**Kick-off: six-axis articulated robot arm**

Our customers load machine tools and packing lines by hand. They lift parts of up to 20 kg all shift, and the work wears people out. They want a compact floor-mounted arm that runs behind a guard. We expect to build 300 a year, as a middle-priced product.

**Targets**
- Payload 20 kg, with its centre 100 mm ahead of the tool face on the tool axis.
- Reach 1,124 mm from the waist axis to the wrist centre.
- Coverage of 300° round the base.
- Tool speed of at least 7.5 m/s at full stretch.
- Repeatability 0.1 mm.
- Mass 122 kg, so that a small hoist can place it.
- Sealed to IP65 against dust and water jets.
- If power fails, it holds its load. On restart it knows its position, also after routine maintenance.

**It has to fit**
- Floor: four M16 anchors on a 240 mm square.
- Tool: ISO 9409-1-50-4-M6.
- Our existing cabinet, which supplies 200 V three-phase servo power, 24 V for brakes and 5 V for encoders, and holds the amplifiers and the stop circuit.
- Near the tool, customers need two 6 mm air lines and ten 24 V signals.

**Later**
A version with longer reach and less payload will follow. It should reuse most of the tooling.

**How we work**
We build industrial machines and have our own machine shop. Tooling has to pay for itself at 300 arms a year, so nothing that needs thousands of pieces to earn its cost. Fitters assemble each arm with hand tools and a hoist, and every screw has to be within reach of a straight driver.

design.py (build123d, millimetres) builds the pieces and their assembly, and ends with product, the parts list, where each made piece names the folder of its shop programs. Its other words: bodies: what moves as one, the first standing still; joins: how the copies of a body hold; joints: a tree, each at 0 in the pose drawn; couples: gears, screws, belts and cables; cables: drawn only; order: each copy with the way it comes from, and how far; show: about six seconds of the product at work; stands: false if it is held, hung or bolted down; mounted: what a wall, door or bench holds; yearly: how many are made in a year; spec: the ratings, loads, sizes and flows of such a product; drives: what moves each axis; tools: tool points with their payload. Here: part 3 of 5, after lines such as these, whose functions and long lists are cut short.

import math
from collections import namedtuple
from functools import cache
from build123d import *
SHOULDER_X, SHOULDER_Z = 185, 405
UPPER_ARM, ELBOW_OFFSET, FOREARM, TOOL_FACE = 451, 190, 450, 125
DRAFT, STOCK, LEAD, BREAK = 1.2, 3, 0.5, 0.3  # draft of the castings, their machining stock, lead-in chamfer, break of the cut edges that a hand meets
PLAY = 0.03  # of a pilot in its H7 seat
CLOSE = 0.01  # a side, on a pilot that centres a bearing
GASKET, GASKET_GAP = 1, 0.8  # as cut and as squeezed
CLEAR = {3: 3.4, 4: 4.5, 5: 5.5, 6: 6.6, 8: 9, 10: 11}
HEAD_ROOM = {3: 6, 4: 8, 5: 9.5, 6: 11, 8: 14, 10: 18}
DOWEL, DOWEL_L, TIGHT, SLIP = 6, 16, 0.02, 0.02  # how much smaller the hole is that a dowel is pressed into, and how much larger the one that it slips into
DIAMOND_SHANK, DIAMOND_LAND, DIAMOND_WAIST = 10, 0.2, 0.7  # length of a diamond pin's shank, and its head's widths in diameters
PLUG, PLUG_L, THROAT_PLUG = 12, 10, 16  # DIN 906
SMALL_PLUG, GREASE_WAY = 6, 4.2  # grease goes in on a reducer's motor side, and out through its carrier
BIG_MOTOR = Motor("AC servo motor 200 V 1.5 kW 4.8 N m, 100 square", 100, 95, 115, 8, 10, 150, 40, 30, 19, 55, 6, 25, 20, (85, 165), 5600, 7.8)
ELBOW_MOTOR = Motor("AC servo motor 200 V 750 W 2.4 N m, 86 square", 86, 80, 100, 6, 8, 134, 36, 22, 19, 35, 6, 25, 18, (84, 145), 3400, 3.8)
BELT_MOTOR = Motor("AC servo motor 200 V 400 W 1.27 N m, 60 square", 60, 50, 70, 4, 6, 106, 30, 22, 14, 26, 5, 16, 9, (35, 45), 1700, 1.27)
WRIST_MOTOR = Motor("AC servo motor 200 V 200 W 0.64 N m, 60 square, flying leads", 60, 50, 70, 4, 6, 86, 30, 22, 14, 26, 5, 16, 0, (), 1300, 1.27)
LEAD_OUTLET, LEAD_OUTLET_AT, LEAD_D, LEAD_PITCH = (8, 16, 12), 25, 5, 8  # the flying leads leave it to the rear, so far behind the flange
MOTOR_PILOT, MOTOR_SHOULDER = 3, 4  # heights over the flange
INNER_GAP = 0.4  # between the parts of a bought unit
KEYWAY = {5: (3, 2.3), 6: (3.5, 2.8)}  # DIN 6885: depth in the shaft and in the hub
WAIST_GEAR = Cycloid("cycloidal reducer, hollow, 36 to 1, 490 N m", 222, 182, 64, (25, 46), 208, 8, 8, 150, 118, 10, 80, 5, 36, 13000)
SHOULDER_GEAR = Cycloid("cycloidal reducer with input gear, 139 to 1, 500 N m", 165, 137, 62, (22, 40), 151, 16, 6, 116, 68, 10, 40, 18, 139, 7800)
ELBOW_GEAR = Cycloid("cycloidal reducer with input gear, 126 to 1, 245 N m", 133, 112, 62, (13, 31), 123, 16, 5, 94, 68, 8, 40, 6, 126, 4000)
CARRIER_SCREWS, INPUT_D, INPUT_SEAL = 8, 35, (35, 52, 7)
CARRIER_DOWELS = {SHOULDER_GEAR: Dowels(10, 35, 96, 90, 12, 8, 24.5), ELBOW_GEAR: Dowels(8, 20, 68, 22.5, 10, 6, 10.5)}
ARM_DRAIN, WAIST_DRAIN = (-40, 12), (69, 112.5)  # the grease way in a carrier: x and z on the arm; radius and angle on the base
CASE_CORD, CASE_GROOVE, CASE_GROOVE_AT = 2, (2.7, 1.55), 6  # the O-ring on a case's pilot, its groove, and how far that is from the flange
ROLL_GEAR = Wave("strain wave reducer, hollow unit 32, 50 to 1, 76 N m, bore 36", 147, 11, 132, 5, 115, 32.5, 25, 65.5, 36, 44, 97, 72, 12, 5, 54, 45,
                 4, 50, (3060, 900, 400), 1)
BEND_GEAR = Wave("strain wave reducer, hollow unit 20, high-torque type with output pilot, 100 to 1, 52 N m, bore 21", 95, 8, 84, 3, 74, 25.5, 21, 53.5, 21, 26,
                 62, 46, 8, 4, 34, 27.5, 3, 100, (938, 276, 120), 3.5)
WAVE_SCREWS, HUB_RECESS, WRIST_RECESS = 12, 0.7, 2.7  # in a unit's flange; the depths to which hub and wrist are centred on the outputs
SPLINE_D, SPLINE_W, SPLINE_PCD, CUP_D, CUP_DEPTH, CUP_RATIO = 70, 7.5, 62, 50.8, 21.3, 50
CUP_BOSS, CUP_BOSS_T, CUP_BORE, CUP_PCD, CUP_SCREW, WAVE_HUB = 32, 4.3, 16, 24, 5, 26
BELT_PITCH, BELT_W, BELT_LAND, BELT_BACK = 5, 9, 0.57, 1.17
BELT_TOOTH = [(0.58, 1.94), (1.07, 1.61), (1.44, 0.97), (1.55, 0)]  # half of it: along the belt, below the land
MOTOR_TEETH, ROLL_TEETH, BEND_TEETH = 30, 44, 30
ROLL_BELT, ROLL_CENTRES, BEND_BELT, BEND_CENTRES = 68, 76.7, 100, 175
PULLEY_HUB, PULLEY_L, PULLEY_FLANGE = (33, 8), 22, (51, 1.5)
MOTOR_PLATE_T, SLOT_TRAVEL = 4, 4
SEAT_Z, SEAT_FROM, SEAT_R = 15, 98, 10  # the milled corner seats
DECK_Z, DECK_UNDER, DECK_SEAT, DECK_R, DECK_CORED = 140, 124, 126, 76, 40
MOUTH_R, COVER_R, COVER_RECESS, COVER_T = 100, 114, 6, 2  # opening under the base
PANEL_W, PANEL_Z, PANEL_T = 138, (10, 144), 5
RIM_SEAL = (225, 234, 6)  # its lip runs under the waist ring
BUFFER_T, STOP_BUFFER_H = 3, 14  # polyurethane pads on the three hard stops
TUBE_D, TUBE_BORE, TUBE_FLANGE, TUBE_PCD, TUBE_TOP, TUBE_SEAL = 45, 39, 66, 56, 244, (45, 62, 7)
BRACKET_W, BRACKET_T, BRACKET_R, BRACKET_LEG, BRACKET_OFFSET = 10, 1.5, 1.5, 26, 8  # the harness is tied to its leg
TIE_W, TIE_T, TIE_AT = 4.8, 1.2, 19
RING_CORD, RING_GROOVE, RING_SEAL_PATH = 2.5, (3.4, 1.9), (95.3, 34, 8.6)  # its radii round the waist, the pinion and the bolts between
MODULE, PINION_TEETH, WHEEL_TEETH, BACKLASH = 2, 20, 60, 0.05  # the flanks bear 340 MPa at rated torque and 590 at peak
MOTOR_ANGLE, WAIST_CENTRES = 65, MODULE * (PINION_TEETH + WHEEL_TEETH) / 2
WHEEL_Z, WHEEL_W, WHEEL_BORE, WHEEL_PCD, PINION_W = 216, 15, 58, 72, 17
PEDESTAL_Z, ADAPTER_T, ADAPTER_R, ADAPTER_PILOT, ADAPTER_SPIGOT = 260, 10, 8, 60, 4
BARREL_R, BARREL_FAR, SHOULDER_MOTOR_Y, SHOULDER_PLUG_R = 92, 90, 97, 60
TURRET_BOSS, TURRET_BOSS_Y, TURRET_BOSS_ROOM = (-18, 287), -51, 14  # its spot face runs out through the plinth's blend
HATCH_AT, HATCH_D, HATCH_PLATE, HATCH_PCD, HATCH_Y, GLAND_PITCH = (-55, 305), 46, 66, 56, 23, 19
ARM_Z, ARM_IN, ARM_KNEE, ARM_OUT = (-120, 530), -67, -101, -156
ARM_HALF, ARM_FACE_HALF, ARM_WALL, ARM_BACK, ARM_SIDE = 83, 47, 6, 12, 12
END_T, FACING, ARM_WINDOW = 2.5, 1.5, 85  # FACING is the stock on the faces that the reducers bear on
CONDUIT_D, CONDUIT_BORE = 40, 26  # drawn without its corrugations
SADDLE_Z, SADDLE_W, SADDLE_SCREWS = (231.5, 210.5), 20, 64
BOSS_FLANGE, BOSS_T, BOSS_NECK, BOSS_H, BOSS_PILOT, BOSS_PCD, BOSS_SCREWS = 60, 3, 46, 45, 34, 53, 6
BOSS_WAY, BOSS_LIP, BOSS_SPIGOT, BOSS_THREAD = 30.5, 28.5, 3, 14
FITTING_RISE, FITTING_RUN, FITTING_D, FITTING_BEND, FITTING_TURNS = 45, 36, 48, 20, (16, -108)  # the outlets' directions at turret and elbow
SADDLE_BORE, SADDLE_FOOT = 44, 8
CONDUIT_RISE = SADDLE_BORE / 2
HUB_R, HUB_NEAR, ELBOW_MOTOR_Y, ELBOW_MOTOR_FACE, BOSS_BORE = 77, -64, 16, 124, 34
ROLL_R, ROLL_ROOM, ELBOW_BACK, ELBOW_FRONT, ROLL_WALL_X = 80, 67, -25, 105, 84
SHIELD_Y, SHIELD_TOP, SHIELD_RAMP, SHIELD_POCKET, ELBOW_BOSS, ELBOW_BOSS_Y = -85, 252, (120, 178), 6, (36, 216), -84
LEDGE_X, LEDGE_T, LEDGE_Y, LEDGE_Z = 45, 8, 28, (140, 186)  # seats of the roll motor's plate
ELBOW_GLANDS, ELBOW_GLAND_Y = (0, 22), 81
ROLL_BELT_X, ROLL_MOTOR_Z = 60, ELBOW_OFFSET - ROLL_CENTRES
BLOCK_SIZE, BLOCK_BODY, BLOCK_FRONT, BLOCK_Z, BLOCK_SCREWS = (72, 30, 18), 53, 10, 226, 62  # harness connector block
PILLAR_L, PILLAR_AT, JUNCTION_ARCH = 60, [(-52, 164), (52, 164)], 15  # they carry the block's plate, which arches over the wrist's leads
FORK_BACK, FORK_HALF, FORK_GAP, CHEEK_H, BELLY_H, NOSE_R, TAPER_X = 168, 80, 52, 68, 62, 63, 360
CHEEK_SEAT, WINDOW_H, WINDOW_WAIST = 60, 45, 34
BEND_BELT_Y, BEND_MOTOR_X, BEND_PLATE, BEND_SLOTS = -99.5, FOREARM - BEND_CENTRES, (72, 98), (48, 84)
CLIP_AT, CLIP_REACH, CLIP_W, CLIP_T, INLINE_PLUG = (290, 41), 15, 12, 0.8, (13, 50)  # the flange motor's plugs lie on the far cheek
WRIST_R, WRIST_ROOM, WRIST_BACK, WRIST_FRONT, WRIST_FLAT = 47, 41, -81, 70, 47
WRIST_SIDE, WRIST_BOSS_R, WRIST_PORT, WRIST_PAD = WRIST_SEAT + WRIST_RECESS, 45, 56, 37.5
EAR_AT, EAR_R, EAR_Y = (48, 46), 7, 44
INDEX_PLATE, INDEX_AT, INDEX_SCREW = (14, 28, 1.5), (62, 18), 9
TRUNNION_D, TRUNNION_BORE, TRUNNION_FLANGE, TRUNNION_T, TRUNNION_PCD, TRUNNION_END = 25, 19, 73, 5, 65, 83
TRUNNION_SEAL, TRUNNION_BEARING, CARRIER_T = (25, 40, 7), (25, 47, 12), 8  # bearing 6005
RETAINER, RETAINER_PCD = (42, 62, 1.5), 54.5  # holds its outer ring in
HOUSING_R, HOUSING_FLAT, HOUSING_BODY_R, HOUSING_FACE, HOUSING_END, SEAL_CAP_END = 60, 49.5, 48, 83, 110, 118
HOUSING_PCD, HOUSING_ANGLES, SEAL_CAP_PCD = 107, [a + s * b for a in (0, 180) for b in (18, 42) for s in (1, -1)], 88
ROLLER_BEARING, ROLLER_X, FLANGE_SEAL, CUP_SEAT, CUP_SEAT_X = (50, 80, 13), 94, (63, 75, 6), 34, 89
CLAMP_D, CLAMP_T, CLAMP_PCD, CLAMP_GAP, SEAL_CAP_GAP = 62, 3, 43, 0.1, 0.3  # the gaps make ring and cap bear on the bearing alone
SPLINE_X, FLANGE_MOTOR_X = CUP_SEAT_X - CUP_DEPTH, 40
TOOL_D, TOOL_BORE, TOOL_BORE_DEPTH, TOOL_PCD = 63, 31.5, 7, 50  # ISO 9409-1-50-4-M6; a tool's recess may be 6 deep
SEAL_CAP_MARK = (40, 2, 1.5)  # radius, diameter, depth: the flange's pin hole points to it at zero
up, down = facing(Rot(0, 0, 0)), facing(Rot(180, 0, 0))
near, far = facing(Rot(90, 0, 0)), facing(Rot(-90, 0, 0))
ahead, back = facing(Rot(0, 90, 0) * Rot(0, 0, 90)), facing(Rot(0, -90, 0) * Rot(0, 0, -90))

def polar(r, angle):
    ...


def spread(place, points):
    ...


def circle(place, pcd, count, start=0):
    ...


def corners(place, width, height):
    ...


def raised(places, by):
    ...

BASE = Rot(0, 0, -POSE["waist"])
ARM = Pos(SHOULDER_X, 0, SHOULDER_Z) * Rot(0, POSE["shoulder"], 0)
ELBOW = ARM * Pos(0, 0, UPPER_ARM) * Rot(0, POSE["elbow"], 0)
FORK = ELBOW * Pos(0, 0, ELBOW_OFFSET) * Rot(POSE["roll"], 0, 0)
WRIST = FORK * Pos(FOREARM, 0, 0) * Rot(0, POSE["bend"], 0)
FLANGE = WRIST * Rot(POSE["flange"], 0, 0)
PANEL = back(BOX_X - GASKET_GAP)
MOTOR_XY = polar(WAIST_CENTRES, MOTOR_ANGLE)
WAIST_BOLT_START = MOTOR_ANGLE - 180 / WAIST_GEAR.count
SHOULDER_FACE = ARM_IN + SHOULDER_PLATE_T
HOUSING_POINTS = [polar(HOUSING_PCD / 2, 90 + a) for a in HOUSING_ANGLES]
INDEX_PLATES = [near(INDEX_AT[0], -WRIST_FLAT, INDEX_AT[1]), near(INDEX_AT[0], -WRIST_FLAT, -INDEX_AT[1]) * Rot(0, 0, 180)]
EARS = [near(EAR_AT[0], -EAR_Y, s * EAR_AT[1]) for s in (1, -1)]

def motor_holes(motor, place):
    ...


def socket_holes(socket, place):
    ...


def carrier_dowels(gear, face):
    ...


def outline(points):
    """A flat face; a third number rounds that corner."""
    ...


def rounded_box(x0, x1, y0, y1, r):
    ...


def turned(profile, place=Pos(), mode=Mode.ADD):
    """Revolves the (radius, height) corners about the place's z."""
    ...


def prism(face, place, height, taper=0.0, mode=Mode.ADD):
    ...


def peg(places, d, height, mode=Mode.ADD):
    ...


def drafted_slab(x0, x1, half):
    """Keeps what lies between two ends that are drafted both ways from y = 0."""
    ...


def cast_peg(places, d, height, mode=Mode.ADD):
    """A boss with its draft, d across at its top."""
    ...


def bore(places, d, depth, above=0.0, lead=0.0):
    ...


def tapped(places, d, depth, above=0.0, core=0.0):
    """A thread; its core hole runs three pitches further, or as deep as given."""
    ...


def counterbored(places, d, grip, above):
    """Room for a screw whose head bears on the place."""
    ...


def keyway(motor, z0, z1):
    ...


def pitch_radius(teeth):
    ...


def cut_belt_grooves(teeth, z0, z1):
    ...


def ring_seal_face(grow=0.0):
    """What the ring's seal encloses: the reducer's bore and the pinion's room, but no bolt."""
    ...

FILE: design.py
# ================================================================ Wrist
@cache
def wrist_casting():
    """Parted on the plane y = 0."""
    front = WRIST_FRONT + 2
    section = [(0, WRIST_BACK - 1), (34, WRIST_BACK, 8), (WRIST_R, WRIST_BACK + 28, 25), (WRIST_R, 42, 10), (HOUSING_R, 56, 4), (HOUSING_R, front + 3), (0, front + 3)]
    with BuildPart() as wrist:
        revolve(ahead() * near() * outline(section), Axis.X)
        drafted_slab(WRIST_BACK - 5, front, WRIST_FLAT + 2)
        cast_peg([near(), far()], 2 * WRIST_BOSS_R, WRIST_SIDE + 2)
        cast_peg([side(EAR_AT[0], 0, s * EAR_AT[1]) for side in (near, far) for s in (1, -1)], 2 * EAR_R, EAR_Y + 1.6)
    return wrist.part


@cache
def wrist_room():
    """Room of the flange motor."""
    front = WRIST_FRONT + 4
    section = [(0, WRIST_BACK + 6), (30, WRIST_BACK + 6, 4), (WRIST_ROOM, WRIST_BACK + 30, 20), (WRIST_ROOM, 50), (WRIST_ROOM - 2, 54),
               (WRIST_ROOM - 2, front), (0, front)]
    with BuildPart() as room:
        revolve(ahead() * near() * outline(section), Axis.X)
        peg([near(0, -WRIST_PAD + 2)], BEND_GEAR.out + 6, 10, Mode.SUBTRACT)
        peg([far()], WRIST_PORT - 2 * STOCK, WRIST_SIDE + 2)
    return room.part


WRIST_BORE_DEPTH = WRIST_FRONT - FLANGE_MOTOR_X + 4


def make_wrist_body():
    front, drive, port = ahead(WRIST_FRONT), near(0, -WRIST_SIDE), far(0, WRIST_SIDE)
    with BuildPart() as wrist:
        add(wrist_casting())
        add(wrist_room(), mode=Mode.SUBTRACT)
        split(bisect_by=Plane(front), keep=Keep.BOTTOM)
        bore([front], 2 * WRIST_ROOM, WRIST_BORE_DEPTH, lead=LEAD)
        tapped(spread(front, HOUSING_POINTS), 4, 9.5)
        for face, s in ((drive, -1), (port, 1)):
            split(bisect_by=Plane(face), keep=Keep.BOTTOM)
            with Locations((WRIST_BOSS_R + 4, s * (WRIST_FLAT + 5), 0)):
                Box(40, 10, 140, align=(Align.MIN, Align.CENTER, Align.CENTER), mode=Mode.SUBTRACT)
        bore([drive], BEND_GEAR.out, WRIST_RECESS)
        bore([drive], BEND_GEAR.shaft + 4, WRIST_RECESS + 2.5)
        bore(circle(drive, BEND_GEAR.out_pcd, BEND_GEAR.out_count), CLEAR[BEND_GEAR.out_screw], WRIST_SIDE - WRIST_PAD)
        bore([port], WRIST_PORT, WRIST_SIDE + WRIST_PAD, lead=LEAD)
        tapped(circle(port, TRUNNION_PCD, 4, 45), 4, 8.5)
        tapped([p * Pos(0, INDEX_SCREW) for p in INDEX_PLATES], 3, 5.5)
        bore(EARS, 10, 0, above=STOCK)
        tapped(EARS, 5, 9.5)
    return wrist.part


def make_index_plate():
    w, h, t = INDEX_PLATE
    with BuildPart() as plate:
        extrude(rounded_box(-w / 2, w / 2, -h / 2, h / 2, 1.5), amount=t)
        bore([up(0, INDEX_SCREW, t)], CLEAR[3], t)
    return plate.part


JOURNAL = TRUNNION_D + 0.01  # k5
TRUNNION = [(TRUNNION_BORE / 2, WRIST_SIDE - 3, 1.5), (WRIST_PORT / 2 - CLOSE, WRIST_SIDE - 3, LEAD), (WRIST_PORT / 2 - CLOSE, WRIST_SIDE),
            (TRUNNION_FLANGE / 2, WRIST_SIDE), (TRUNNION_FLANGE / 2, WRIST_SIDE + TRUNNION_T, 0.3), (JOURNAL / 2, WRIST_SIDE + TRUNNION_T),
            (JOURNAL / 2, TRUNNION_END, 0.8), (TRUNNION_BORE / 2, TRUNNION_END, 0.8)]


def make_wrist_trunnion():  # its z is the bend axis
    with BuildPart() as trunnion:
        turned(TRUNNION)
        bore(circle(up(z=WRIST_SIDE + TRUNNION_T), TRUNNION_PCD, 4, 45), CLEAR[4], TRUNNION_T)
    return trunnion.part


BEARING_Y = CHEEK_SEAT + 10
BEARING_END, BEARING_SEAT = BEARING_Y + TRUNNION_BEARING[2] + 0.2, TRUNNION_BEARING[1] + 0.01  # H7: the outer ring floats, the reducer holds the wrist sideways
CARRIER_R = BEND_GEAR.od / 2 - 0.25  # it has no pilot: the bearing centres it on the trunnion, and then its screws are tightened
BEARING_CARRIER = [(14, CHEEK_SEAT), (CARRIER_R, CHEEK_SEAT, LEAD), (CARRIER_R, CHEEK_SEAT + CARRIER_T, LEAD),
                   (RETAINER[1] / 2, CHEEK_SEAT + CARRIER_T), (RETAINER[1] / 2, BEARING_END, LEAD), (BEARING_SEAT / 2, BEARING_END, LEAD),
                   (BEARING_SEAT / 2, BEARING_Y), (TRUNNION_SEAL[1] / 2, BEARING_Y, LEAD), (TRUNNION_SEAL[1] / 2, CHEEK_SEAT + 2), (14, CHEEK_SEAT + 2)]


def make_bearing_carrier():
    with BuildPart() as carrier:
        turned(BEARING_CARRIER)
        bore(circle(up(z=CHEEK_SEAT + CARRIER_T), BEND_GEAR.pcd, WAVE_SCREWS // 2), CLEAR[BEND_GEAR.screw], CARRIER_T)
        tapped(circle(up(z=BEARING_END), RETAINER_PCD, 3), 3, 6)
    return carrier.part


def make_bearing_retainer():
    bore_d, d, t = RETAINER
    with BuildPart() as ring:
        with BuildSketch():
            Circle(d / 2)
            Circle(bore_d / 2, mode=Mode.SUBTRACT)
            with PolarLocations(RETAINER_PCD / 2, 3):
                Circle(CLEAR[3] / 2, mode=Mode.SUBTRACT)
        extrude(amount=t)
    return ring.part


# The pieces of the flange unit: their z is the flange axis, measured from the wrist centre.
ROLLER_END, HOUSING_START, HOUSING_GRIP = ROLLER_X + ROLLER_BEARING[2], 57, 8
FLANGE_HOUSING = [(SPLINE_D / 2, HOUSING_START, LEAD), (WRIST_ROOM - PLAY, HOUSING_START, LEAD), (WRIST_ROOM - PLAY, WRIST_FRONT), (HOUSING_R, WRIST_FRONT),
                  (HOUSING_R, HOUSING_FACE, LEAD), (HOUSING_BODY_R, HOUSING_FACE), (HOUSING_BODY_R, HOUSING_END, 0.3),
                  (ROLLER_BEARING[1] / 2, HOUSING_END, LEAD), (ROLLER_BEARING[1] / 2, ROLLER_X), (34, ROLLER_X), (34, CUP_SEAT_X - 1), (26.5, CUP_SEAT_X - 1),
                  (26.5, SPLINE_X), (SPLINE_D / 2, SPLINE_X)]


def make_flange_housing():
    with BuildPart() as housing:
        turned(FLANGE_HOUSING)
        Box(2 * HOUSING_FLAT, 200, 300, mode=Mode.INTERSECT)
        counterbored(spread(up(z=WRIST_FRONT + HOUSING_GRIP), HOUSING_POINTS), 4, HOUSING_GRIP, HOUSING_FACE - WRIST_FRONT - HOUSING_GRIP)
        tapped(circle(up(z=HOUSING_END), SEAL_CAP_PCD, 8, 17), 3, 6.5)
        tapped(circle(down(z=SPLINE_X), SPLINE_PCD, WAVE_SCREWS), 3, 8.5)
    return housing.part


SEAL_CAP_GRIP, SEAL_X = 4.7, SEAL_CAP_END - 2 - FLANGE_SEAL[2]
SEAL_CAP = [(FLANGE_SEAL[1] / 2, ROLLER_END, LEAD), (ROLLER_BEARING[1] / 2 - PLAY, ROLLER_END, 0.3), (ROLLER_BEARING[1] / 2 - PLAY, HOUSING_END + SEAL_CAP_GAP),
            (HOUSING_BODY_R, HOUSING_END + SEAL_CAP_GAP, BREAK), (HOUSING_BODY_R, SEAL_CAP_END, LEAD), (TOOL_D / 2 + 1, SEAL_CAP_END), (TOOL_D / 2 + 1, SEAL_CAP_END - 2),
            (FLANGE_SEAL[1] / 2, SEAL_CAP_END - 2)]


def make_seal_cap():
    with BuildPart() as cap:
        turned(SEAL_CAP)
        counterbored(circle(up(z=HOUSING_END + SEAL_CAP_GRIP), SEAL_CAP_PCD, 8, 17), 3, SEAL_CAP_GRIP, SEAL_CAP_END - HOUSING_END)
        bore([up(SEAL_CAP_MARK[0], 0, SEAL_CAP_END)], *SEAL_CAP_MARK[1:])
    return cap.part


TOOL_FLANGE = [(0, CUP_SEAT_X - 3), (CUP_BORE / 2 - PLAY, CUP_SEAT_X - 3, LEAD), (CUP_BORE / 2 - PLAY, CUP_SEAT_X), (CUP_SEAT / 2, CUP_SEAT_X, 0.3),
               (CUP_SEAT / 2, ROLLER_X + CLAMP_GAP), (ROLLER_BEARING[0] / 2, ROLLER_X + CLAMP_GAP, LEAD), (ROLLER_BEARING[0] / 2, ROLLER_END),
               (TOOL_D / 2, ROLLER_END, LEAD), (TOOL_D / 2, TOOL_FACE, LEAD), (TOOL_BORE / 2, TOOL_FACE, LEAD), (TOOL_BORE / 2, TOOL_FACE - TOOL_BORE_DEPTH),
               (0, TOOL_FACE - TOOL_BORE_DEPTH)]


def make_tool_flange():
    face = up(z=TOOL_FACE)
    with BuildPart() as flange:
        turned(TOOL_FLANGE)
        tapped(circle(face, TOOL_PCD, 4, 45), 6, 9)
        bore([face * Pos(TOOL_PCD / 2, 0)], DOWEL, 7)
        tapped(circle(down(z=CUP_SEAT_X), CUP_PCD, 8), CUP_SCREW, 9.5)
        tapped(circle(down(z=ROLLER_X + CLAMP_GAP), CLAMP_PCD, 8, 22.5), 3, 6)
    return flange.part


CLAMP_RING = [(CUP_SEAT / 2 + 0.1, ROLLER_X - CLAMP_T), (CLAMP_D / 2, ROLLER_X - CLAMP_T), (CLAMP_D / 2, ROLLER_X, 0.3), (CUP_SEAT / 2 + 0.1, ROLLER_X, LEAD)]


def make_clamp_ring():  # clamps the bearing's inner ring on the tool flange
    with BuildPart() as ring:
        turned(CLAMP_RING)
        bore(circle(up(z=ROLLER_X), CLAMP_PCD, 8, 22.5), CLEAR[3], CLAMP_T)
    return ring.part


SPLINE_BACK, ADAPTER_HEADS = SPLINE_X - SPLINE_W, FLANGE_MOTOR_X + 10
FLANGE_ADAPTER = [(WRIST_MOTOR.pilot / 2, FLANGE_MOTOR_X, LEAD), (WRIST_ROOM - 1, FLANGE_MOTOR_X, LEAD), (WRIST_ROOM - 1, HOUSING_START - 0.3),
                  ((SPLINE_D - PLAY) / 2, HOUSING_START - 0.3), ((SPLINE_D - PLAY) / 2, SPLINE_BACK, LEAD), (26.5, SPLINE_BACK), (26.5, SPLINE_BACK - 1),
                  (WRIST_MOTOR.pilot / 2, SPLINE_BACK - 1)]


def make_flange_motor_adapter():
    with BuildPart() as adapter:
        turned(FLANGE_ADAPTER)
        counterbored(circle(down(z=ADAPTER_HEADS), SPLINE_PCD, WAVE_SCREWS), 3, SPLINE_BACK - ADAPTER_HEADS, ADAPTER_HEADS - FLANGE_MOTOR_X)
        tapped(motor_holes(WRIST_MOTOR, down(z=FLANGE_MOTOR_X)), WRIST_MOTOR.screw, 9)
    return adapter.part


# ================================================================ Bought motors: z runs out of the flange, the sockets look along x
def motor_section(motor, inset=0.0):
    """The square of the case, its corners hollowed for the screws."""
    half, notch = motor.square / 2 - inset, HEAD_ROOM[motor.screw] / 2 + 0.5
    corner = motor.pcd / 2 * math.sqrt(0.5) - notch
    with BuildSketch() as face:
        Rectangle(2 * half, 2 * half)
        with PolarLocations(0, 4):
            add(outline([(corner, corner, notch), (half + 5, corner), (half + 5, half + 5), (corner, half + 5)]), mode=Mode.SUBTRACT)
        fillet(face.vertices().filter_by(lambda v: max(abs(v.X), abs(v.Y)) > half - 0.01), 1.2)
    return face.face()


def socket_place(motor, k):
    """The mouth of the motor's power and brake socket (0) or of its encoder socket (1)."""
    return ahead(motor.square / 2 + motor.socket, 0, -motor.sockets[k])


def outlet_place(motor, k):
    """Where a flying lead leaves."""
    return down((motor.square + LEAD_OUTLET[0]) / 2, (k - 0.5) * LEAD_PITCH, -LEAD_OUTLET_AT)


def add_socket(motor, k):
    place, size, foot = socket_place(motor, k), motor.socket, motor.socket + motor.square / 8
    prism(rounded_box(-0.8 * size, 0.8 * size, -0.6 * size, 0.6 * size, size / 8), place * Pos(0, 0, -foot), foot - size / 2)
    peg(raised([place], -size / 2), size, size / 2)
    bore([place], size * 0.6 + 1, 2)


def motor_core(motor):
    """Radius, front and rear end of the rotor's magnets."""
    return motor.square / 4, -motor.flange - 8, motor.brake - motor.body + 10


def make_motor_stator(motor):
    half, (core, front, rear), length = motor.square / 2, motor_core(motor), motor.body - motor.brake
    with BuildPart() as stator:
        prism(rounded_box(-half, half, -half, half, motor.square / 8), down(), motor.flange)
        prism(motor_section(motor), down(), length)
        peg([up()], motor.pilot - PLAY, MOTOR_PILOT)
        for k in (k for k, at in enumerate(motor.sockets) if at < length):
            add_socket(motor, k)
        if not motor.sockets:
            height, width, long = LEAD_OUTLET
            prism(rounded_box(half - 2, half + height, -width / 2, width / 2, 1.5), up(z=-LEAD_OUTLET_AT), long)
            bore([outlet_place(motor, k) for k in (0, 1)], LEAD_D + 0.2, 2)
        bore([up(z=front + INNER_GAP)], 2 * (core + INNER_GAP), front - rear + 2 * INNER_GAP)
        bore([up(z=MOTOR_PILOT)], motor.shaft + 6.2, length + MOTOR_PILOT)
        bore(motor_holes(motor, up()), CLEAR[motor.screw], motor.flange)
    return stator.part


def make_motor_brake(motor):
    start = down(z=motor.brake - motor.body)
    with BuildPart() as brake:
        prism(motor_section(motor, 0.4), start, motor.brake)
        bore([start], motor.shaft + 6.2, 0, above=motor.brake)
    return brake.part


def make_motor_encoder(motor):
    r, start = motor.pcd / 2 - HEAD_ROOM[motor.screw] / 2 - 3, down(z=-motor.body)
    with BuildPart() as encoder:
        turned([(0, 0), (r, 0), (r - 1, motor.cap, 3), (0, motor.cap)], start)
        if any(at > motor.body for at in motor.sockets):
            add_socket(motor, 1)
        bore([start], motor.shaft + 6.2, 0, above=motor.cap / 2)
    return encoder.part


def key_place(motor):
    return ahead(motor.shaft / 2 - KEYWAY[motor.key][0], 0, motor.reach - 3 - motor.key_l / 2)


END_SCREW, END_THREAD = 6, 16  # the thread in the end of a 19 mm shaft


def make_motor_rotor(motor):
    (core, front, rear), r, end = motor_core(motor), motor.shaft / 2 - 0.005, -motor.body - motor.cap / 2 + 1
    with BuildPart() as rotor:
        turned([(0, end), (r + 3, end), (r + 3, rear), (core, rear), (core, front), (r + 3, front), (r + 3, MOTOR_SHOULDER), (r, MOTOR_SHOULDER),
                (r, motor.reach, LEAD), (0, motor.reach)])
        add(key_place(motor) * make_key(motor), mode=Mode.SUBTRACT)
        if motor.key == 6:
            bore([up(z=motor.reach)], END_SCREW, END_THREAD)
    return rotor.part


def make_key(motor):  # DIN 6885 A
    with BuildPart() as key:
        with BuildSketch():
            SlotOverall(motor.key_l, motor.key, rotation=90)
        extrude(amount=motor.key)
    return key.part


# ================================================================ Bought reducers: z runs from the output face to the input
RACE, CARRIER_THREAD = (14, 4), 20  # the main bearings' distance from the ends, and their height; depth of the output's threads


def case_holes(gear, z):
    return circle(up(z=z), gear.pcd, gear.count)


def make_cycloid_case(gear):
    inner, body, (low, high), (end, race) = gear.carrier / 2 + INNER_GAP, gear.body / 2 - 0.01, gear.flange, RACE
    with BuildPart() as case:
        turned([(inner, 1), (body, 1, LEAD), (body, low), (gear.od / 2, low, LEAD), (gear.od / 2, high, LEAD), (body, high), (body, gear.length, 1),
                (inner, gear.length), (inner, gear.length - end), (inner + race, gear.length - end), (inner + race, end), (inner, end)])
        bore(case_holes(gear, high), CLEAR[gear.screw], high - low)
        (width, depth), r = CASE_GROOVE, gear.body / 2
        turned([(r - depth, -width / 2), (r, -width / 2), (r, width / 2), (r - depth, width / 2)], case_groove(gear), Mode.SUBTRACT)
    return case.part


def case_groove(gear):
    return up(z=gear.flange[1] + CASE_GROOVE_AT)


def case_seal_bore(gear):
    return round(gear.body - 2 * CASE_GROOVE[1])


def make_case_seal(gear):
    with BuildPart() as ring:
        Torus((case_seal_bore(gear) + CASE_CORD) / 2, CASE_CORD / 2)
    return ring.part


def input_ends(gear, motor, motor_z):
    """Where the input gear's sleeve and its teeth end, measured from the motor's flange."""
    sleeve = motor.reach + 7
    return sleeve, max(sleeve, motor_z - gear.length) + 14


def make_cycloid_carrier(gear, motor=None, motor_z=0):
    r, pilot, (end, race) = gear.carrier / 2, gear.pilot / 2 - 0.01, RACE
    with BuildPart() as carrier:
        turned([(0, -gear.pilot_h), (pilot, -gear.pilot_h, LEAD), (pilot, 0), (r, 0, LEAD), (r, end + INNER_GAP), (r + race, end + INNER_GAP),
                (r + race, gear.length - end - INNER_GAP), (r, gear.length - end - INNER_GAP), (r, gear.length - 1), (0, gear.length - 1)])
        bore(circle(down(), gear.carrier_pcd, CARRIER_SCREWS), gear.carrier_screw, CARRIER_THREAD)
        x, y = (ARM_DRAIN[0], -ARM_DRAIN[1]) if motor else polar(*WAIST_DRAIN)
        bore([down(x, y)], GREASE_WAY, end)  # it opens between the main bearing and the gearing
        if motor:
            dowels = CARRIER_DOWELS[gear]
            bore(carrier_dowels(gear, up(z=dowels.depth + 1)), dowels.d + 2 * SLIP, dowels.depth + 1)
            for d, reach in zip((INPUT_D, INPUT_TEETH), input_ends(gear, motor, motor_z)):
                bore([up(z=motor_z - reach - 1)], d + 2 * INNER_GAP, 0, above=reach)
        else:
            bore([down(z=-gear.pilot_h)], TUBE_D + 2 * PLAY, gear.length + gear.pilot_h, lead=LEAD)
            bore([up(z=SLEEVE_Z - INNER_GAP)], SLEEVE_D + 2 * INNER_GAP, 0, above=gear.length)
            bore([up(z=SLEEVE_Z - INNER_GAP)], SLEEVE_D + 2 * (race + INNER_GAP), 0, above=end + 2 * INNER_GAP)
            bore(circle(down(z=-gear.pilot_h), TUBE_PCD, 4), 4, 9)
    return carrier.part


INPUT_TEETH, SLEEVE_D, SLEEVE_Z = 22, 61, 24  # tip diameter of an input gear; the waist's input sleeve and its lower end


def make_input_gear(gear, motor, motor_z):
    sleeve, end = input_ends(gear, motor, motor_z)
    with BuildPart() as pinion:
        turned([(motor.shaft / 2, MOTOR_SHOULDER, LEAD), (INPUT_D / 2, MOTOR_SHOULDER, LEAD), (INPUT_D / 2, sleeve, 1.5), (INPUT_TEETH / 2, sleeve),
                (INPUT_TEETH / 2, end, 1),
                (HEAD_ROOM[END_SCREW] / 2, end), (HEAD_ROOM[END_SCREW] / 2, sleeve), (CLEAR[END_SCREW] / 2, sleeve), (CLEAR[END_SCREW] / 2, motor.reach + 1),
                (motor.shaft / 2, motor.reach + 1)])
        keyway(motor, MOTOR_SHOULDER, motor.reach + 1)
    return pinion.part


def make_waist_sleeve():
    top, under, inner, (end, race) = WHEEL_Z - DECK_Z, WAIST_GEAR.length + INNER_GAP, TUBE_D / 2 + 1, RACE
    with BuildPart() as sleeve:
        turned([(inner, SLEEVE_Z), (SLEEVE_D / 2 + race, SLEEVE_Z), (SLEEVE_D / 2 + race, SLEEVE_Z + end), (SLEEVE_D / 2, SLEEVE_Z + end),
                (SLEEVE_D / 2, under), (WHEEL_PCD / 2 + 5, under), (WHEEL_PCD / 2 + 5, top, LEAD),
                (WHEEL_BORE / 2 - 0.01, top), (WHEEL_BORE / 2 - 0.01, top + 6, LEAD), (inner, top + 6)])
        bore(circle(up(z=top), WHEEL_PCD, 6), 5, 9)
    return sleeve.part


# Hollow strain wave units: z runs from the flange's lower face to the output
STUB_THREAD = 6


def stub_end(gear):
    return gear.face + 1 - gear.length


def make_wave_housing(gear):
    body, shaft = gear.body / 2 - 0.01, gear.shaft / 2 + INNER_GAP
    with BuildPart() as housing:
        turned([(shaft, -gear.depth), (body, -gear.depth, 0.8), (body, 0), (gear.od / 2, 0), (gear.od / 2, gear.flange), (body, gear.flange),
                (body, gear.face - gear.proud, 0.8), (gear.out / 2 + INNER_GAP, gear.face - gear.proud), (gear.out / 2 + INNER_GAP, 2), (shaft, 2)])
        bore(circle(up(z=gear.flange), gear.pcd, WAVE_SCREWS), CLEAR[gear.screw], gear.flange)
    return housing.part


def make_wave_output(gear):
    shaft = gear.shaft / 2 + INNER_GAP
    with BuildPart() as output:
        turned([(shaft, 2.3), (gear.out / 2 - 0.01, 2.3, LEAD), (gear.out / 2 - 0.01, gear.face, 0.3), (shaft + 2, gear.face), (shaft + 2, gear.face - 1),
                (shaft, gear.face - 1)])
        bore(circle(up(z=gear.face), gear.out_pcd, gear.out_count), gear.out_screw, 7.5)
    return output.part


def make_wave_input(gear):
    low, under = stub_end(gear), -gear.depth - INNER_GAP
    with BuildPart() as shaft:
        turned([(gear.bore / 2, low), (gear.stub / 2 - 0.01, low, 0.3), (gear.stub / 2 - 0.01, under), (gear.shaft / 2, under),
                (gear.shaft / 2, gear.face + 1, LEAD), (gear.bore / 2, gear.face + 1)])
        bore(circle(down(z=low), gear.stub_pcd, 6), gear.stub_screw, STUB_THREAD)
    return shaft.part

# The flange's cup set: z runs from the circular spline's seat to the motor
WAVE_HUB_END, SET_SCREW = SPLINE_X - FLANGE_MOTOR_X - MOTOR_SHOULDER, 4


def make_circular_spline():
    with BuildPart() as ring:
        turned([(CUP_D / 2 + 0.05, 0), (SPLINE_D / 2 - 0.01, 0, 0.7), (SPLINE_D / 2 - 0.01, SPLINE_W, 0.7), (CUP_D / 2 + 0.05, SPLINE_W)])
        bore(circle(up(z=SPLINE_W), SPLINE_PCD, WAVE_SCREWS), CLEAR[3], SPLINE_W)
    return ring.part


def make_flexspline():
    r, low, boss = CUP_D / 2 - 0.2, -CUP_DEPTH, CUP_BOSS / 2
    with BuildPart() as cup:
        turned([(CUP_BORE / 2, low), (boss, low), (boss, low + 0.3), (r - 0.3, low + 0.3, 2), (r - 0.3, -0.6), (r, 0), (r, SPLINE_W), (r - 0.9, SPLINE_W),
                (r - 0.9, low + 0.9, 1.7), (boss, low + 0.9), (boss, low + CUP_BOSS_T), (CUP_BORE / 2, low + CUP_BOSS_T)])
        bore(circle(up(z=low + CUP_BOSS_T), CUP_PCD, 8), CLEAR[CUP_SCREW], CUP_BOSS_T)
    return cup.part


def make_wave_generator():
    r, bore_r = CUP_D / 2 - 1.3, WRIST_MOTOR.shaft / 2
    with BuildPart() as plug:
        turned([(bore_r, 0), (r, 0, 0.3), (r, SPLINE_W - 0.3), (r - 2, SPLINE_W - 0.3), (r - 2, SPLINE_W - 2), (r - 5, SPLINE_W - 2), (r - 5, SPLINE_W - 0.3),
                (WAVE_HUB / 2, SPLINE_W - 0.3), (WAVE_HUB / 2, WAVE_HUB_END, LEAD), (bore_r, WAVE_HUB_END, LEAD)])
        keyway(WRIST_MOTOR, 0, WAVE_HUB_END)
        bore([near(0, -WAVE_HUB / 2, WAVE_HUB_END - 8)], SET_SCREW, WAVE_HUB / 2)
    return plug.part


# ================================================================ Bought bearings, seals and belts
def make_roller_ring(outer):
    (d, od, b), pitch, h = ROLLER_BEARING, 32.15, 3.46  # the row of crossed rollers is one ridge on the inner ring
    c = b / 2
    with BuildPart() as ring:
        if outer:
            turned([(pitch + 0.25, 0), (od / 2, 0, 0.65), (od / 2, b, 0.65), (pitch + 0.25, b), (pitch + 0.25, c + h), (pitch + 0.25 + h, c), (pitch + 0.25, c - h)])
        else:
            turned([(d / 2, 0, 0.65), (pitch - 0.25, 0), (pitch - 0.25, c - h), (pitch, c - h), (pitch + h, c), (pitch, c + h), (pitch - 0.25, c + h),
                    (pitch - 0.25, b), (d / 2, b, 0.65)])
    return ring.part


def make_ball_ring(outer):
    (d, od, b), race = TRUNNION_BEARING, 16
    with BuildPart() as ring:
        turned([(race + 0.03, 0), (od / 2, 0, 0.3), (od / 2, b, 0.3), (race + 0.03, b)] if outer else [(d / 2, 0), (race, 0), (race, b), (d / 2, b)])
    return ring.part


def make_lip_seal(d, od, width):  # DIN 3760 A; its open side, along z, faces the grease
    r, h = d / 2, (od - d) / 2
    case = [(0.93, 0), (1, 0.1), (1, 0.9), (0.93, 1), (0.76, 1), (0.72, 0.95), (0.72, 0.28)]
    lip = [(0.3, 0.28), (0.25, 0.42), (0.4, 0.6), (0.36, 0.88), (0.23, 0.95), (0, 0.72), (0.2, 0.28), (0.22, 0)]
    with BuildPart() as seal:
        turned([(r + a * h, b * width) for a, b in case] + [(r + a * width, b * width) for a, b in lip])
    return seal.part


def make_ring_seal():  # as it lies in its groove
    with BuildPart() as ring:
        for arc in ring_seal_face().edges():
            add(Solid.revolve(Plane(arc @ 0, z_dir=arc % 0) * Face(Wire.make_circle(RING_CORD / 2)), math.degrees(arc.length / arc.radius),
                              Axis(arc.arc_center, (arc @ 0 - arc.arc_center).cross(arc % 0))))
    return ring.part


def make_rim_seal():  # its lip is drawn as it bears
    (bore_r, r), height = (d / 2 for d in RIM_SEAL[:2]), RIM_SEAL[2]
    with BuildPart() as seal:
        turned([(bore_r, 0), (r, 0, 0.4), (r, 3.5), (bore_r + 1.5, 3.5), (r - 0.3, height - 0.6), (r - 0.6, height), (bore_r, 4)])
    return seal.part


def belt_path(teeth, centres):
    """Pitch radii of motor pulley and driven pulley, slant and length of a free run."""
    r1, r2 = pitch_radius(MOTOR_TEETH), pitch_radius(teeth)
    slant = math.asin((r1 - r2) / centres)
    return r1, r2, slant, centres * math.cos(slant)


def belt_phases(teeth, centres):
    """Angles at which each pulley has a groove under a tooth of the belt."""
    r1, r2, slant, run = belt_path(teeth, centres)
    return [math.degrees(math.pi / 2 - slant + lag) for lag in (BELT_PITCH / 2 / r1, (run % BELT_PITCH - BELT_PITCH / 2) / r2)]


def make_belt(count, teeth, centres):
    """The motor's pulley is at the origin, the driven one along x."""
    r1, r2, slant, run = belt_path(teeth, centres)
    wrap = r2 * (math.pi - 2 * slant)

    def point(s, out):  # s along the pitch line, clockwise from the top of the motor's pulley
        if s < run:
            return (r1 + out) * math.sin(slant) + s * math.cos(slant), (r1 + out) * math.cos(slant) - s * math.sin(slant)
        if s < run + wrap:
            x, y = polar(r2 + out, 90 - math.degrees(slant + (s - run) / r2))
            return centres + x, y
        if s < 2 * run + wrap:
            x, y = point(2 * run + wrap - s, out)
            return x, -y
        return polar(r1 + out, math.degrees(slant - (s - 2 * run - wrap) / r1) - 90)

    tooth = [(-u, depth) for u, depth in BELT_TOOTH[::-1]] + BELT_TOOTH
    inside = [point((k + 0.5) * BELT_PITCH + u, -BELT_LAND - depth) for k in range(count) for u, depth in tooth]
    (x1, y1), (x2, y2) = point(0, BELT_BACK), point(run, BELT_BACK)
    with BuildPart() as belt:
        with BuildLine(mode=Mode.PRIVATE) as smooth:
            Line((x1, y1), (x2, y2))
            ThreePointArc((x2, y2), (centres + r2 + BELT_BACK, 0), (x2, -y2))
            Line((x2, -y2), (x1, -y1))
            ThreePointArc((x1, -y1), (-r1 - BELT_BACK, 0), (x1, y1))
        prism(Face(smooth.wire(), [Wire.make_polygon(inside)]), up(z=-BELT_W / 2), BELT_W)
    return belt.part


PULLEY_SET = MOTOR_SHOULDER + PULLEY_HUB[1] / 2


def make_motor_pulley():  # its z runs out of the motor's flange
    (hub, hub_l), (flange, t), r = PULLEY_HUB, PULLEY_FLANGE, BELT_MOTOR.shaft / 2
    z0, z1, rim = MOTOR_SHOULDER + hub_l, MOTOR_SHOULDER + PULLEY_L, pitch_radius(MOTOR_TEETH) - BELT_LAND
    with BuildPart() as pulley:
        turned([(r, MOTOR_SHOULDER, LEAD), (hub / 2, MOTOR_SHOULDER, LEAD), (hub / 2, z0), (flange / 2, z0), (flange / 2, z0 + t), (rim, z0 + t), (rim, z1 - t),
                (flange / 2, z1 - t), (flange / 2, z1), (r, z1)])
        cut_belt_grooves(MOTOR_TEETH, z0 + t, z1 - t)
        keyway(BELT_MOTOR, MOTOR_SHOULDER, z1)
        bore([far(0, hub / 2, PULLEY_SET)], SET_SCREW, hub / 2)
    return pulley.part


# ================================================================ Bought fittings: z runs out of the face that they are fixed to
def hexagon(flats, z0, z1, mode=Mode.ADD):
    prism(outline([polar(flats / math.sqrt(3), 60 * k) for k in range(6)]), up(z=z0), z1 - z0, mode=mode)


def make_conduit_elbow():
    r, bend, way_r = FITTING_D / 2, FITTING_BEND, CONDUIT_BORE / 2 + 1
    start, outlet = FITTING_RISE - bend, ahead(0, 0, FITTING_RISE)
    with BuildPart() as elbow:
        turned([(0, 2 - BOSS_THREAD), (16, 2 - BOSS_THREAD, 1), (16, 0), (r - 3, 0), (r - 3, 11), (r, 11), (r, start - 3, 1), (bend - 1, start - 3),
                (bend - 1, start), (0, start)])
        hexagon(BOSS_NECK, 0, 7)
        bore([up(z=start)], 2 * way_r, FITTING_RISE + BOSS_THREAD)
        with BuildSketch(up(z=start)):
            Circle(bend - 1)
            Circle(way_r, mode=Mode.SUBTRACT)
        revolve(axis=Axis((bend, 0, start), (0, 1, 0)), revolution_arc=90)
        turned([(way_r, bend), (r - 2, bend), (r, bend + 3), (r, FITTING_RUN, 1), (CONDUIT_D / 2 + 0.2, FITTING_RUN), (CONDUIT_D / 2 + 0.2, bend + 4),
                (way_r, bend + 4)], outlet)
    return elbow.part


def make_conduit_saddle():
    r = SADDLE_BORE / 2
    with BuildPart() as saddle:
        with BuildSketch():
            SlotCenterToCenter(SADDLE_SCREWS, SADDLE_W - 1)
        extrude(amount=SADDLE_FOOT)
        top = CONDUIT_RISE + r + 3.5
        prism(outline([(-r - 3.5, 0), (r + 3.5, 0), (r + 3.5, top, r + 3), (-r - 3.5, top, r + 3)]), near(0, SADDLE_W / 2), SADDLE_W)
        prism(outline([(-r, -1), (r, -1), (r, top - 3.5, r - 0.1), (-r, top - 3.5, r - 0.1)]), near(0, SADDLE_W), 2 * SADDLE_W, mode=Mode.SUBTRACT)
        bore(circle(up(z=SADDLE_FOOT), SADDLE_SCREWS, 2), CLEAR[5], SADDLE_FOOT)
    return saddle.part


SOCKET_T, SOCKET_DEPTH = 3, 16


def make_base_socket(size):
    r, barrel, half = size.d / 2, size.barrel / 2, size.square / 2
    with BuildPart() as socket:
        extrude(rounded_box(-half, half, -half, half, 4), amount=SOCKET_T)
        turned([(0, -SOCKET_DEPTH), (r, -SOCKET_DEPTH, LEAD), (r, 1), (barrel, 1), (barrel, 20, 1), (r - 2, 20), (r - 2, 6), (0, 6)])
        with Locations((0, r - 2, 12)):
            Box(3, 2.5, 12)  # key
        bore(socket_holes(size, up(z=SOCKET_T)), CLEAR[size.screw], SOCKET_T)
    return socket.part


GLAND_THREAD, GLAND_H, UNION_IN, UNION_OUT = 8, 22, 16, 13


def make_gland():
    with BuildPart() as gland:
        turned([(3.25, -GLAND_THREAD), (6, -GLAND_THREAD), (6, 5.5), (8.35, 5.5), (8.35, 16), (7.9, 17), (6, GLAND_H), (3.25, GLAND_H)])
        hexagon(15, 0, 3.5)
        bore([up(z=GLAND_H)], 6.5, GLAND_H + GLAND_THREAD)
    return gland.part


def make_air_union():
    with BuildPart() as union:
        hexagon(15, 0, 5)
        turned([(0, -UNION_IN), (5, -UNION_IN, LEAD), (5, -GLAND_THREAD), (6, -GLAND_THREAD), (6, UNION_OUT - 2), (4.5, UNION_OUT - 2), (4.5, UNION_OUT - 1),
                (6, UNION_OUT - 1), (6, UNION_OUT), (0, UNION_OUT)])
        bore([up(z=UNION_OUT), down(z=-UNION_IN)], 6, 12)
        bore([up(z=UNION_OUT)], 4, UNION_IN + UNION_OUT)
    return union.part


def make_tool_socket():
    with BuildPart() as socket:
        hexagon(15, 0, 4)
        turned([(0, -UNION_IN), (5, -UNION_IN, LEAD), (5, -GLAND_THREAD), (6, -GLAND_THREAD), (6, 4), (7, 4), (7, UNION_OUT, LEAD), (5.3, UNION_OUT), (5.3, 6),
                (4, 6), (4, UNION_OUT - 1), (0, UNION_OUT - 1)])
    return socket.part


def make_connector_block():  # the trunks plug into its underside, the leads into its top
    w, h, t = BLOCK_SIZE
    with BuildPart() as block:
        extrude(rounded_box(-w / 2, w / 2, -h / 2, h / 2, 3), amount=4)
        prism(rounded_box(-BLOCK_BODY / 2, BLOCK_BODY / 2, -h / 2, h / 2, 1), up(z=-BLOCK_FRONT), BLOCK_FRONT + t)
        bore(circle(up(z=4), BLOCK_SCREWS, 2), CLEAR[4], 4)
    return block.part


def make_inline_plug():  # plug and coupling as mated, along z
    d, length = INLINE_PLUG
    with BuildPart() as plug:
        turned([(0, -length / 2), (d / 2, -length / 2, 2), (d / 2, length / 2, 2), (0, length / 2)])
        bore([up(z=length / 2), down(z=-length / 2)], LEAD_D + 0.2, 2)
    return plug.part


CLIP_LOOP = ahead(0, CLIP_REACH, INLINE_PLUG[0] / 2 + CLIP_T)


def make_p_clip():  # its screw is at the origin
    with BuildPart() as clip:
        prism(rounded_box(-CLIP_W / 2, CLIP_W / 2, -5, CLIP_REACH, 0.5), up(), 2 * CLIP_T)
        peg(raised([CLIP_LOOP], -CLIP_W / 2), INLINE_PLUG[0] + 2 * CLIP_T - 0.1, CLIP_W)
        bore(raised([CLIP_LOOP], CLIP_W), INLINE_PLUG[0], 2 * CLIP_W)
        bore([up(z=2 * CLIP_T)], CLEAR[4], 2 * CLIP_T)
    return clip.part


def make_grommet(d, length, lead, pitch):  # slit to its two holes, and drawn as fitted
    with BuildPart() as grommet:
        turned([(0, 0), (d / 2, 0, LEAD), (d / 2, length, LEAD), (0, length)])
        bore(circle(up(z=length), pitch, 2), lead, length)
    return grommet.part


def make_window_cap():
    r = ARM_WINDOW / 2
    with BuildPart() as cap:
        turned([(r - 2.5, 0), (r, 0, LEAD), (r, ARM_WALL), (0, ARM_WALL), (0, ARM_WALL - 2), (r - 2.5, ARM_WALL - 2)])
    return cap.part


def make_buffer(width, height):
    with BuildPart() as pad:
        Box(width, height, BUFFER_T, align=(Align.CENTER, Align.CENTER, Align.MIN))
    return pad.part


def make_pillar(d, flats, length, stud):
    with BuildPart() as pillar:
        hexagon(flats, 0, length)
        peg([down()], d, stud)
        bore([up(z=length)], d, 2 * d)
    return pillar.part


def make_plug(d=PLUG):
    with BuildPart() as plug:
        turned([(0, -PLUG_L), (d / 2, -PLUG_L, 0.8), (d / 2, 0, LEAD), (0, 0)])
        hexagon(d / 2, -5, 0, Mode.SUBTRACT)
    return plug.part


def leg_back(screw_r):
    """How far the back of a harness bracket's leg is from the bundle's middle."""
    return screw_r - BRACKET_OFFSET + BRACKET_T


def make_cable_tie(back_x, bundle_r):
    """Drawn tight round the bundle, which lies on its z, and round the bracket's leg."""
    half = BRACKET_W / 2
    turn = math.degrees(math.atan2(half, back_x) + math.acos(bundle_r / math.hypot(back_x, half)))
    x, y = polar(bundle_r, turn)
    with BuildLine(mode=Mode.PRIVATE) as loop:
        Polyline((x, -y), (back_x, -half), (back_x, half), (x, y))
        ThreePointArc((x, y), (-bundle_r, 0), (x, -y))
    with BuildPart() as tie:
        prism(Face(loop.wire().offset_2d(TIE_T), [loop.wire()]), up(z=-TIE_W / 2), TIE_W)
        with Locations((-bundle_r - TIE_T / 2, 0)):
            Box(5, 6, TIE_W + 2, align=(Align.MAX, Align.CENTER, Align.CENTER))  # its lock
    return tie.part


END_WASHER = (6.6, 28, 3)  # clamps the waist pinion and closes its keyway


def make_washer(bore_d, d, t):
    with BuildPart() as washer:
        turned([(bore_d / 2, 0), (d / 2, 0), (d / 2, t), (bore_d / 2, t)])
    return washer.part


LOCK_T, LUG_T, LUG_REACH, LUG_H = 0.6, 0.8, 8.5, 12  # the lock washer as flattened; a ring lug and where its barrel stands


def make_lock_washer():
    with BuildPart() as washer:
        add(make_washer(5.3, 10, LOCK_T))
        with PolarLocations(5, 11):
            Box(2.4, 0.8, 3 * LOCK_T, mode=Mode.SUBTRACT)
    return washer.part


def make_earth_lug():
    with BuildPart() as lug:
        peg([up()], 9.5, LUG_T)
        prism(rounded_box(0, LUG_REACH + 2, -2.2, 2.2, 0.5), up(), LUG_T)
        prism(rounded_box(LUG_REACH + 2 - LUG_T, LUG_REACH + 2, -1.5, 1.5, 0.2), up(), LUG_H / 2)
        peg([up(LUG_REACH, 0, LUG_H - 7)], 5, 7)
        bore([up(z=LUG_T)], 5.3, LUG_T)
        bore([up(LUG_REACH, 0, LUG_H)], 3.1, 5)
    return lug.part


def make_earth_nut():
    with BuildPart() as nut:
        hexagon(8, 0, 4.7)
        bore([up(z=4.7)], 5, 4.7)
    return nut.part


def make_dowel(d=DOWEL, length=DOWEL_L):
    with BuildPart() as dowel:
        turned([(0, 0), (d / 2, 0, d / 10), (d / 2, length, d / 10), (0, length)])
    return dowel.part


def make_diamond_pin(d, shank, head):
    """Its shank is pressed into the arm up to the step. Its head, f7, bears on two lands only, which lie along y, and is free toward the dowel.."""
    r, land, waist = (d - SLIP) / 2, DIAMOND_LAND * d / 2, DIAMOND_WAIST * d / 2
    half = [(land, -d / 2), (waist, 0), (land, d / 2)]
    with BuildPart() as pin:
        turned([(0, 0), (r, 0), (r, head, d / 10), (0, head)])
        prism(outline(half + [(-x, -y) for x, y in half]), up(), head, mode=Mode.INTERSECT)
        turned([(0, -DIAMOND_SHANK), (shank / 2, -DIAMOND_SHANK, shank / 10), (shank / 2, 0), (0, 0)])
    return pin.part


def make_anchor_bolt():  # drawn down to the floor
    with BuildPart() as bolt:
        turned([(0, -SEAT_Z), (8, -SEAT_Z), (8, 0), (12, 0), (12, 16, 1.6), (0, 16)])
        hexagon(14, 7, 16, Mode.SUBTRACT)
    return bolt.part


CAP, BUTTON, GRUB = "ISO4762", "ISO7380", "ISO4026"
HEADS = {CAP: {3: (5.5, 3, 2.5), 4: (7, 4, 3), 5: (8.5, 5, 4), 6: (10, 6, 5), 8: (13, 8, 6), 10: (16, 10, 8)},
         BUTTON: {3: (5.7, 1.65, 2), 4: (7.6, 2.2, 2.5), 5: (9.5, 2.75, 3), 10: (17.5, 5.5, 6)}, GRUB: {4: (4, 0, 2), 6: (6, 0, 3)}}  # across, high, key


@cache
def make_screw(kind, d, length):
    across, high, key = HEADS[kind][d]
    shank = [(0, -length), (d / 2, -length, min(0.12 * d, 0.6)), (d / 2, 0)]
    head = {CAP: [(across / 2, 0), (across / 2, high, high / 10), (0, high)], GRUB: [(0, 0)],
            BUTTON: [(across / 2, 0), (across / 2, 0.2 * high), (0.41 * across, 0.68 * high), (0.26 * across, high), (0, high)]}[kind]
    with BuildPart() as screw:
        turned(shank + head)
        hexagon(key, high - (0.55 * high or 2), high, Mode.SUBTRACT)
    return screw.part


# ================================================================ Where the drives sit
def spin(angle):
    return Rot(0, 0, angle)


OVER = Rot(180, 0, 0)
ROLL_PHASE, BEND_PHASE = belt_phases(ROLL_TEETH, ROLL_CENTRES), belt_phases(BEND_TEETH, BEND_CENTRES)
ROLL_PLATE_X = LEDGE_X - MOTOR_PLATE_T

# Each motor's type, the place of its flange, the side of its sockets and the side of its key
Drive = namedtuple("Drive", "motor place sockets key")
DRIVES = {
    "Waist": Drive(BIG_MOTOR, down(*MOTOR_XY, PEDESTAL_Z + ADAPTER_T), 180, -MOTOR_ANGLE - 180 / PINION_TEETH),
    "Shoulder": Drive(BIG_MOTOR, near(SHOULDER_X, SHOULDER_MOTOR_Y, SHOULDER_Z), 180, 0),
    "Elbow": Drive(ELBOW_MOTOR, ELBOW * near(0, ELBOW_MOTOR_Y), -90, 0),
    "Roll": Drive(BELT_MOTOR, ELBOW * ahead(ROLL_PLATE_X, 0, ROLL_MOTOR_Z) * spin(90), 0, ROLL_PHASE[0]),
    "Bend": Drive(BELT_MOTOR, FORK * near(BEND_MOTOR_X, -FORK_HALF), 180, BEND_PHASE[0]),
    "Flange": Drive(WRIST_MOTOR, WRIST * ahead(FLANGE_MOTOR_X), 0, 0),
}
CASE = {axis: d.place * spin(d.sockets) for axis, d in DRIVES.items()}
ENCODER = CASE | {"Elbow": CASE["Elbow"] * spin(180)}
SHAFT = {axis: d.place * spin(d.key) for axis, d in DRIVES.items()}
KEY = {axis: SHAFT[axis] * key_place(d.motor) for axis, d in DRIVES.items()}

WAIST_CASE, WAIST_CARRIER, WAIST_SLEEVE = up(z=DECK_Z) * spin(WAIST_BOLT_START), BASE * up(z=DECK_Z), up(z=DECK_Z) * spin(MOTOR_ANGLE)
SHOULDER_CASE, SHOULDER_CARRIER = far(SHOULDER_X, SHOULDER_FACE, SHOULDER_Z), ARM * far(0, SHOULDER_FACE)
ELBOW_CASE, ELBOW_CARRIER = ELBOW * far(0, ARM_IN), ARM * far(0, ARM_IN, UPPER_ARM)
SHOULDER_INPUT, ELBOW_INPUT = (SHOULDER_GEAR, BIG_MOTOR, SHOULDER_MOTOR_Y - SHOULDER_FACE), (ELBOW_GEAR, ELBOW_MOTOR, ELBOW_MOTOR_Y - ARM_IN)
ROLL_UNIT, BEND_UNIT = ELBOW * ahead(ELBOW_FRONT, 0, ELBOW_OFFSET), FORK * far(FOREARM, -CHEEK_SEAT - BEND_GEAR.flange)
ROLL_OUTPUT, BEND_OUTPUT = FORK * ahead(ELBOW_FRONT) * spin(15), WRIST * far(0, -CHEEK_SEAT - BEND_GEAR.flange)
ROLL_INPUT, BEND_INPUT = ROLL_UNIT * spin(90 + ROLL_PHASE[1]), BEND_UNIT * spin(-BEND_PHASE[1])
ROLL_WHEEL, BEND_WHEEL = ROLL_INPUT * down(z=stub_end(ROLL_GEAR)), BEND_INPUT * down(z=stub_end(BEND_GEAR))
ROLL_BELT_AT, BEND_BELT_AT = ELBOW * ahead(ROLL_BELT_X, 0, ROLL_MOTOR_Z) * spin(90), FORK * near(BEND_MOTOR_X, BEND_BELT_Y)
HUB, NOSE, TOOL = FORK * ahead(), WRIST * ahead(), FLANGE * ahead()
SEAL_IN = MOTOR_PILOT + 1.5  # an input seal's air side, in front of its motor's flange

# ================================================================ Where covers and fittings sit
BASE_COVER_AT = BASE * down(z=COVER_RECESS - GASKET_GAP)
PANEL_TOP = BASE * PANEL * up(z=PANEL_T)
HATCH = far(HATCH_AT[0], HATCH_Y, HATCH_AT[1])
TURRET_GLANDS = corners(HATCH * up(z=GASKET_GAP + PANEL_T), GLAND_PITCH, GLAND_PITCH)
ELBOW_GLAND_AT = [ELBOW * far(x, ELBOW_GLAND_Y, ELBOW_OFFSET) for x in ELBOW_GLANDS]
BOSSES = [near(TURRET_BOSS[0], TURRET_BOSS_Y, TURRET_BOSS[1]), ELBOW * near(ELBOW_BOSS[0], ELBOW_BOSS_Y, ELBOW_BOSS[1])]
FITTINGS = [boss * up(z=BOSS_H) * spin(turn) for boss, turn in zip(BOSSES, FITTING_TURNS)]
ARM_ENDS = [ARM * up(z=ARM_Z[1]), ARM * up(z=ARM_Z[0]) * Rot(0, 180, 0)]
ELBOW_REAR = ELBOW * back(ELBOW_BACK)
ELBOW_COVER_AT = ELBOW_REAR * up(z=GASKET_GAP)
LEDGES = ELBOW * back(LEDGE_X)
JUNCTION = LEDGES * up(z=PILLAR_L)
BLOCK = JUNCTION * up(0, BLOCK_Z, MOTOR_PLATE_T)
ELBOW_TIE = JUNCTION * up(0, ELBOW_OFFSET, MOTOR_PLATE_T) * spin(180)
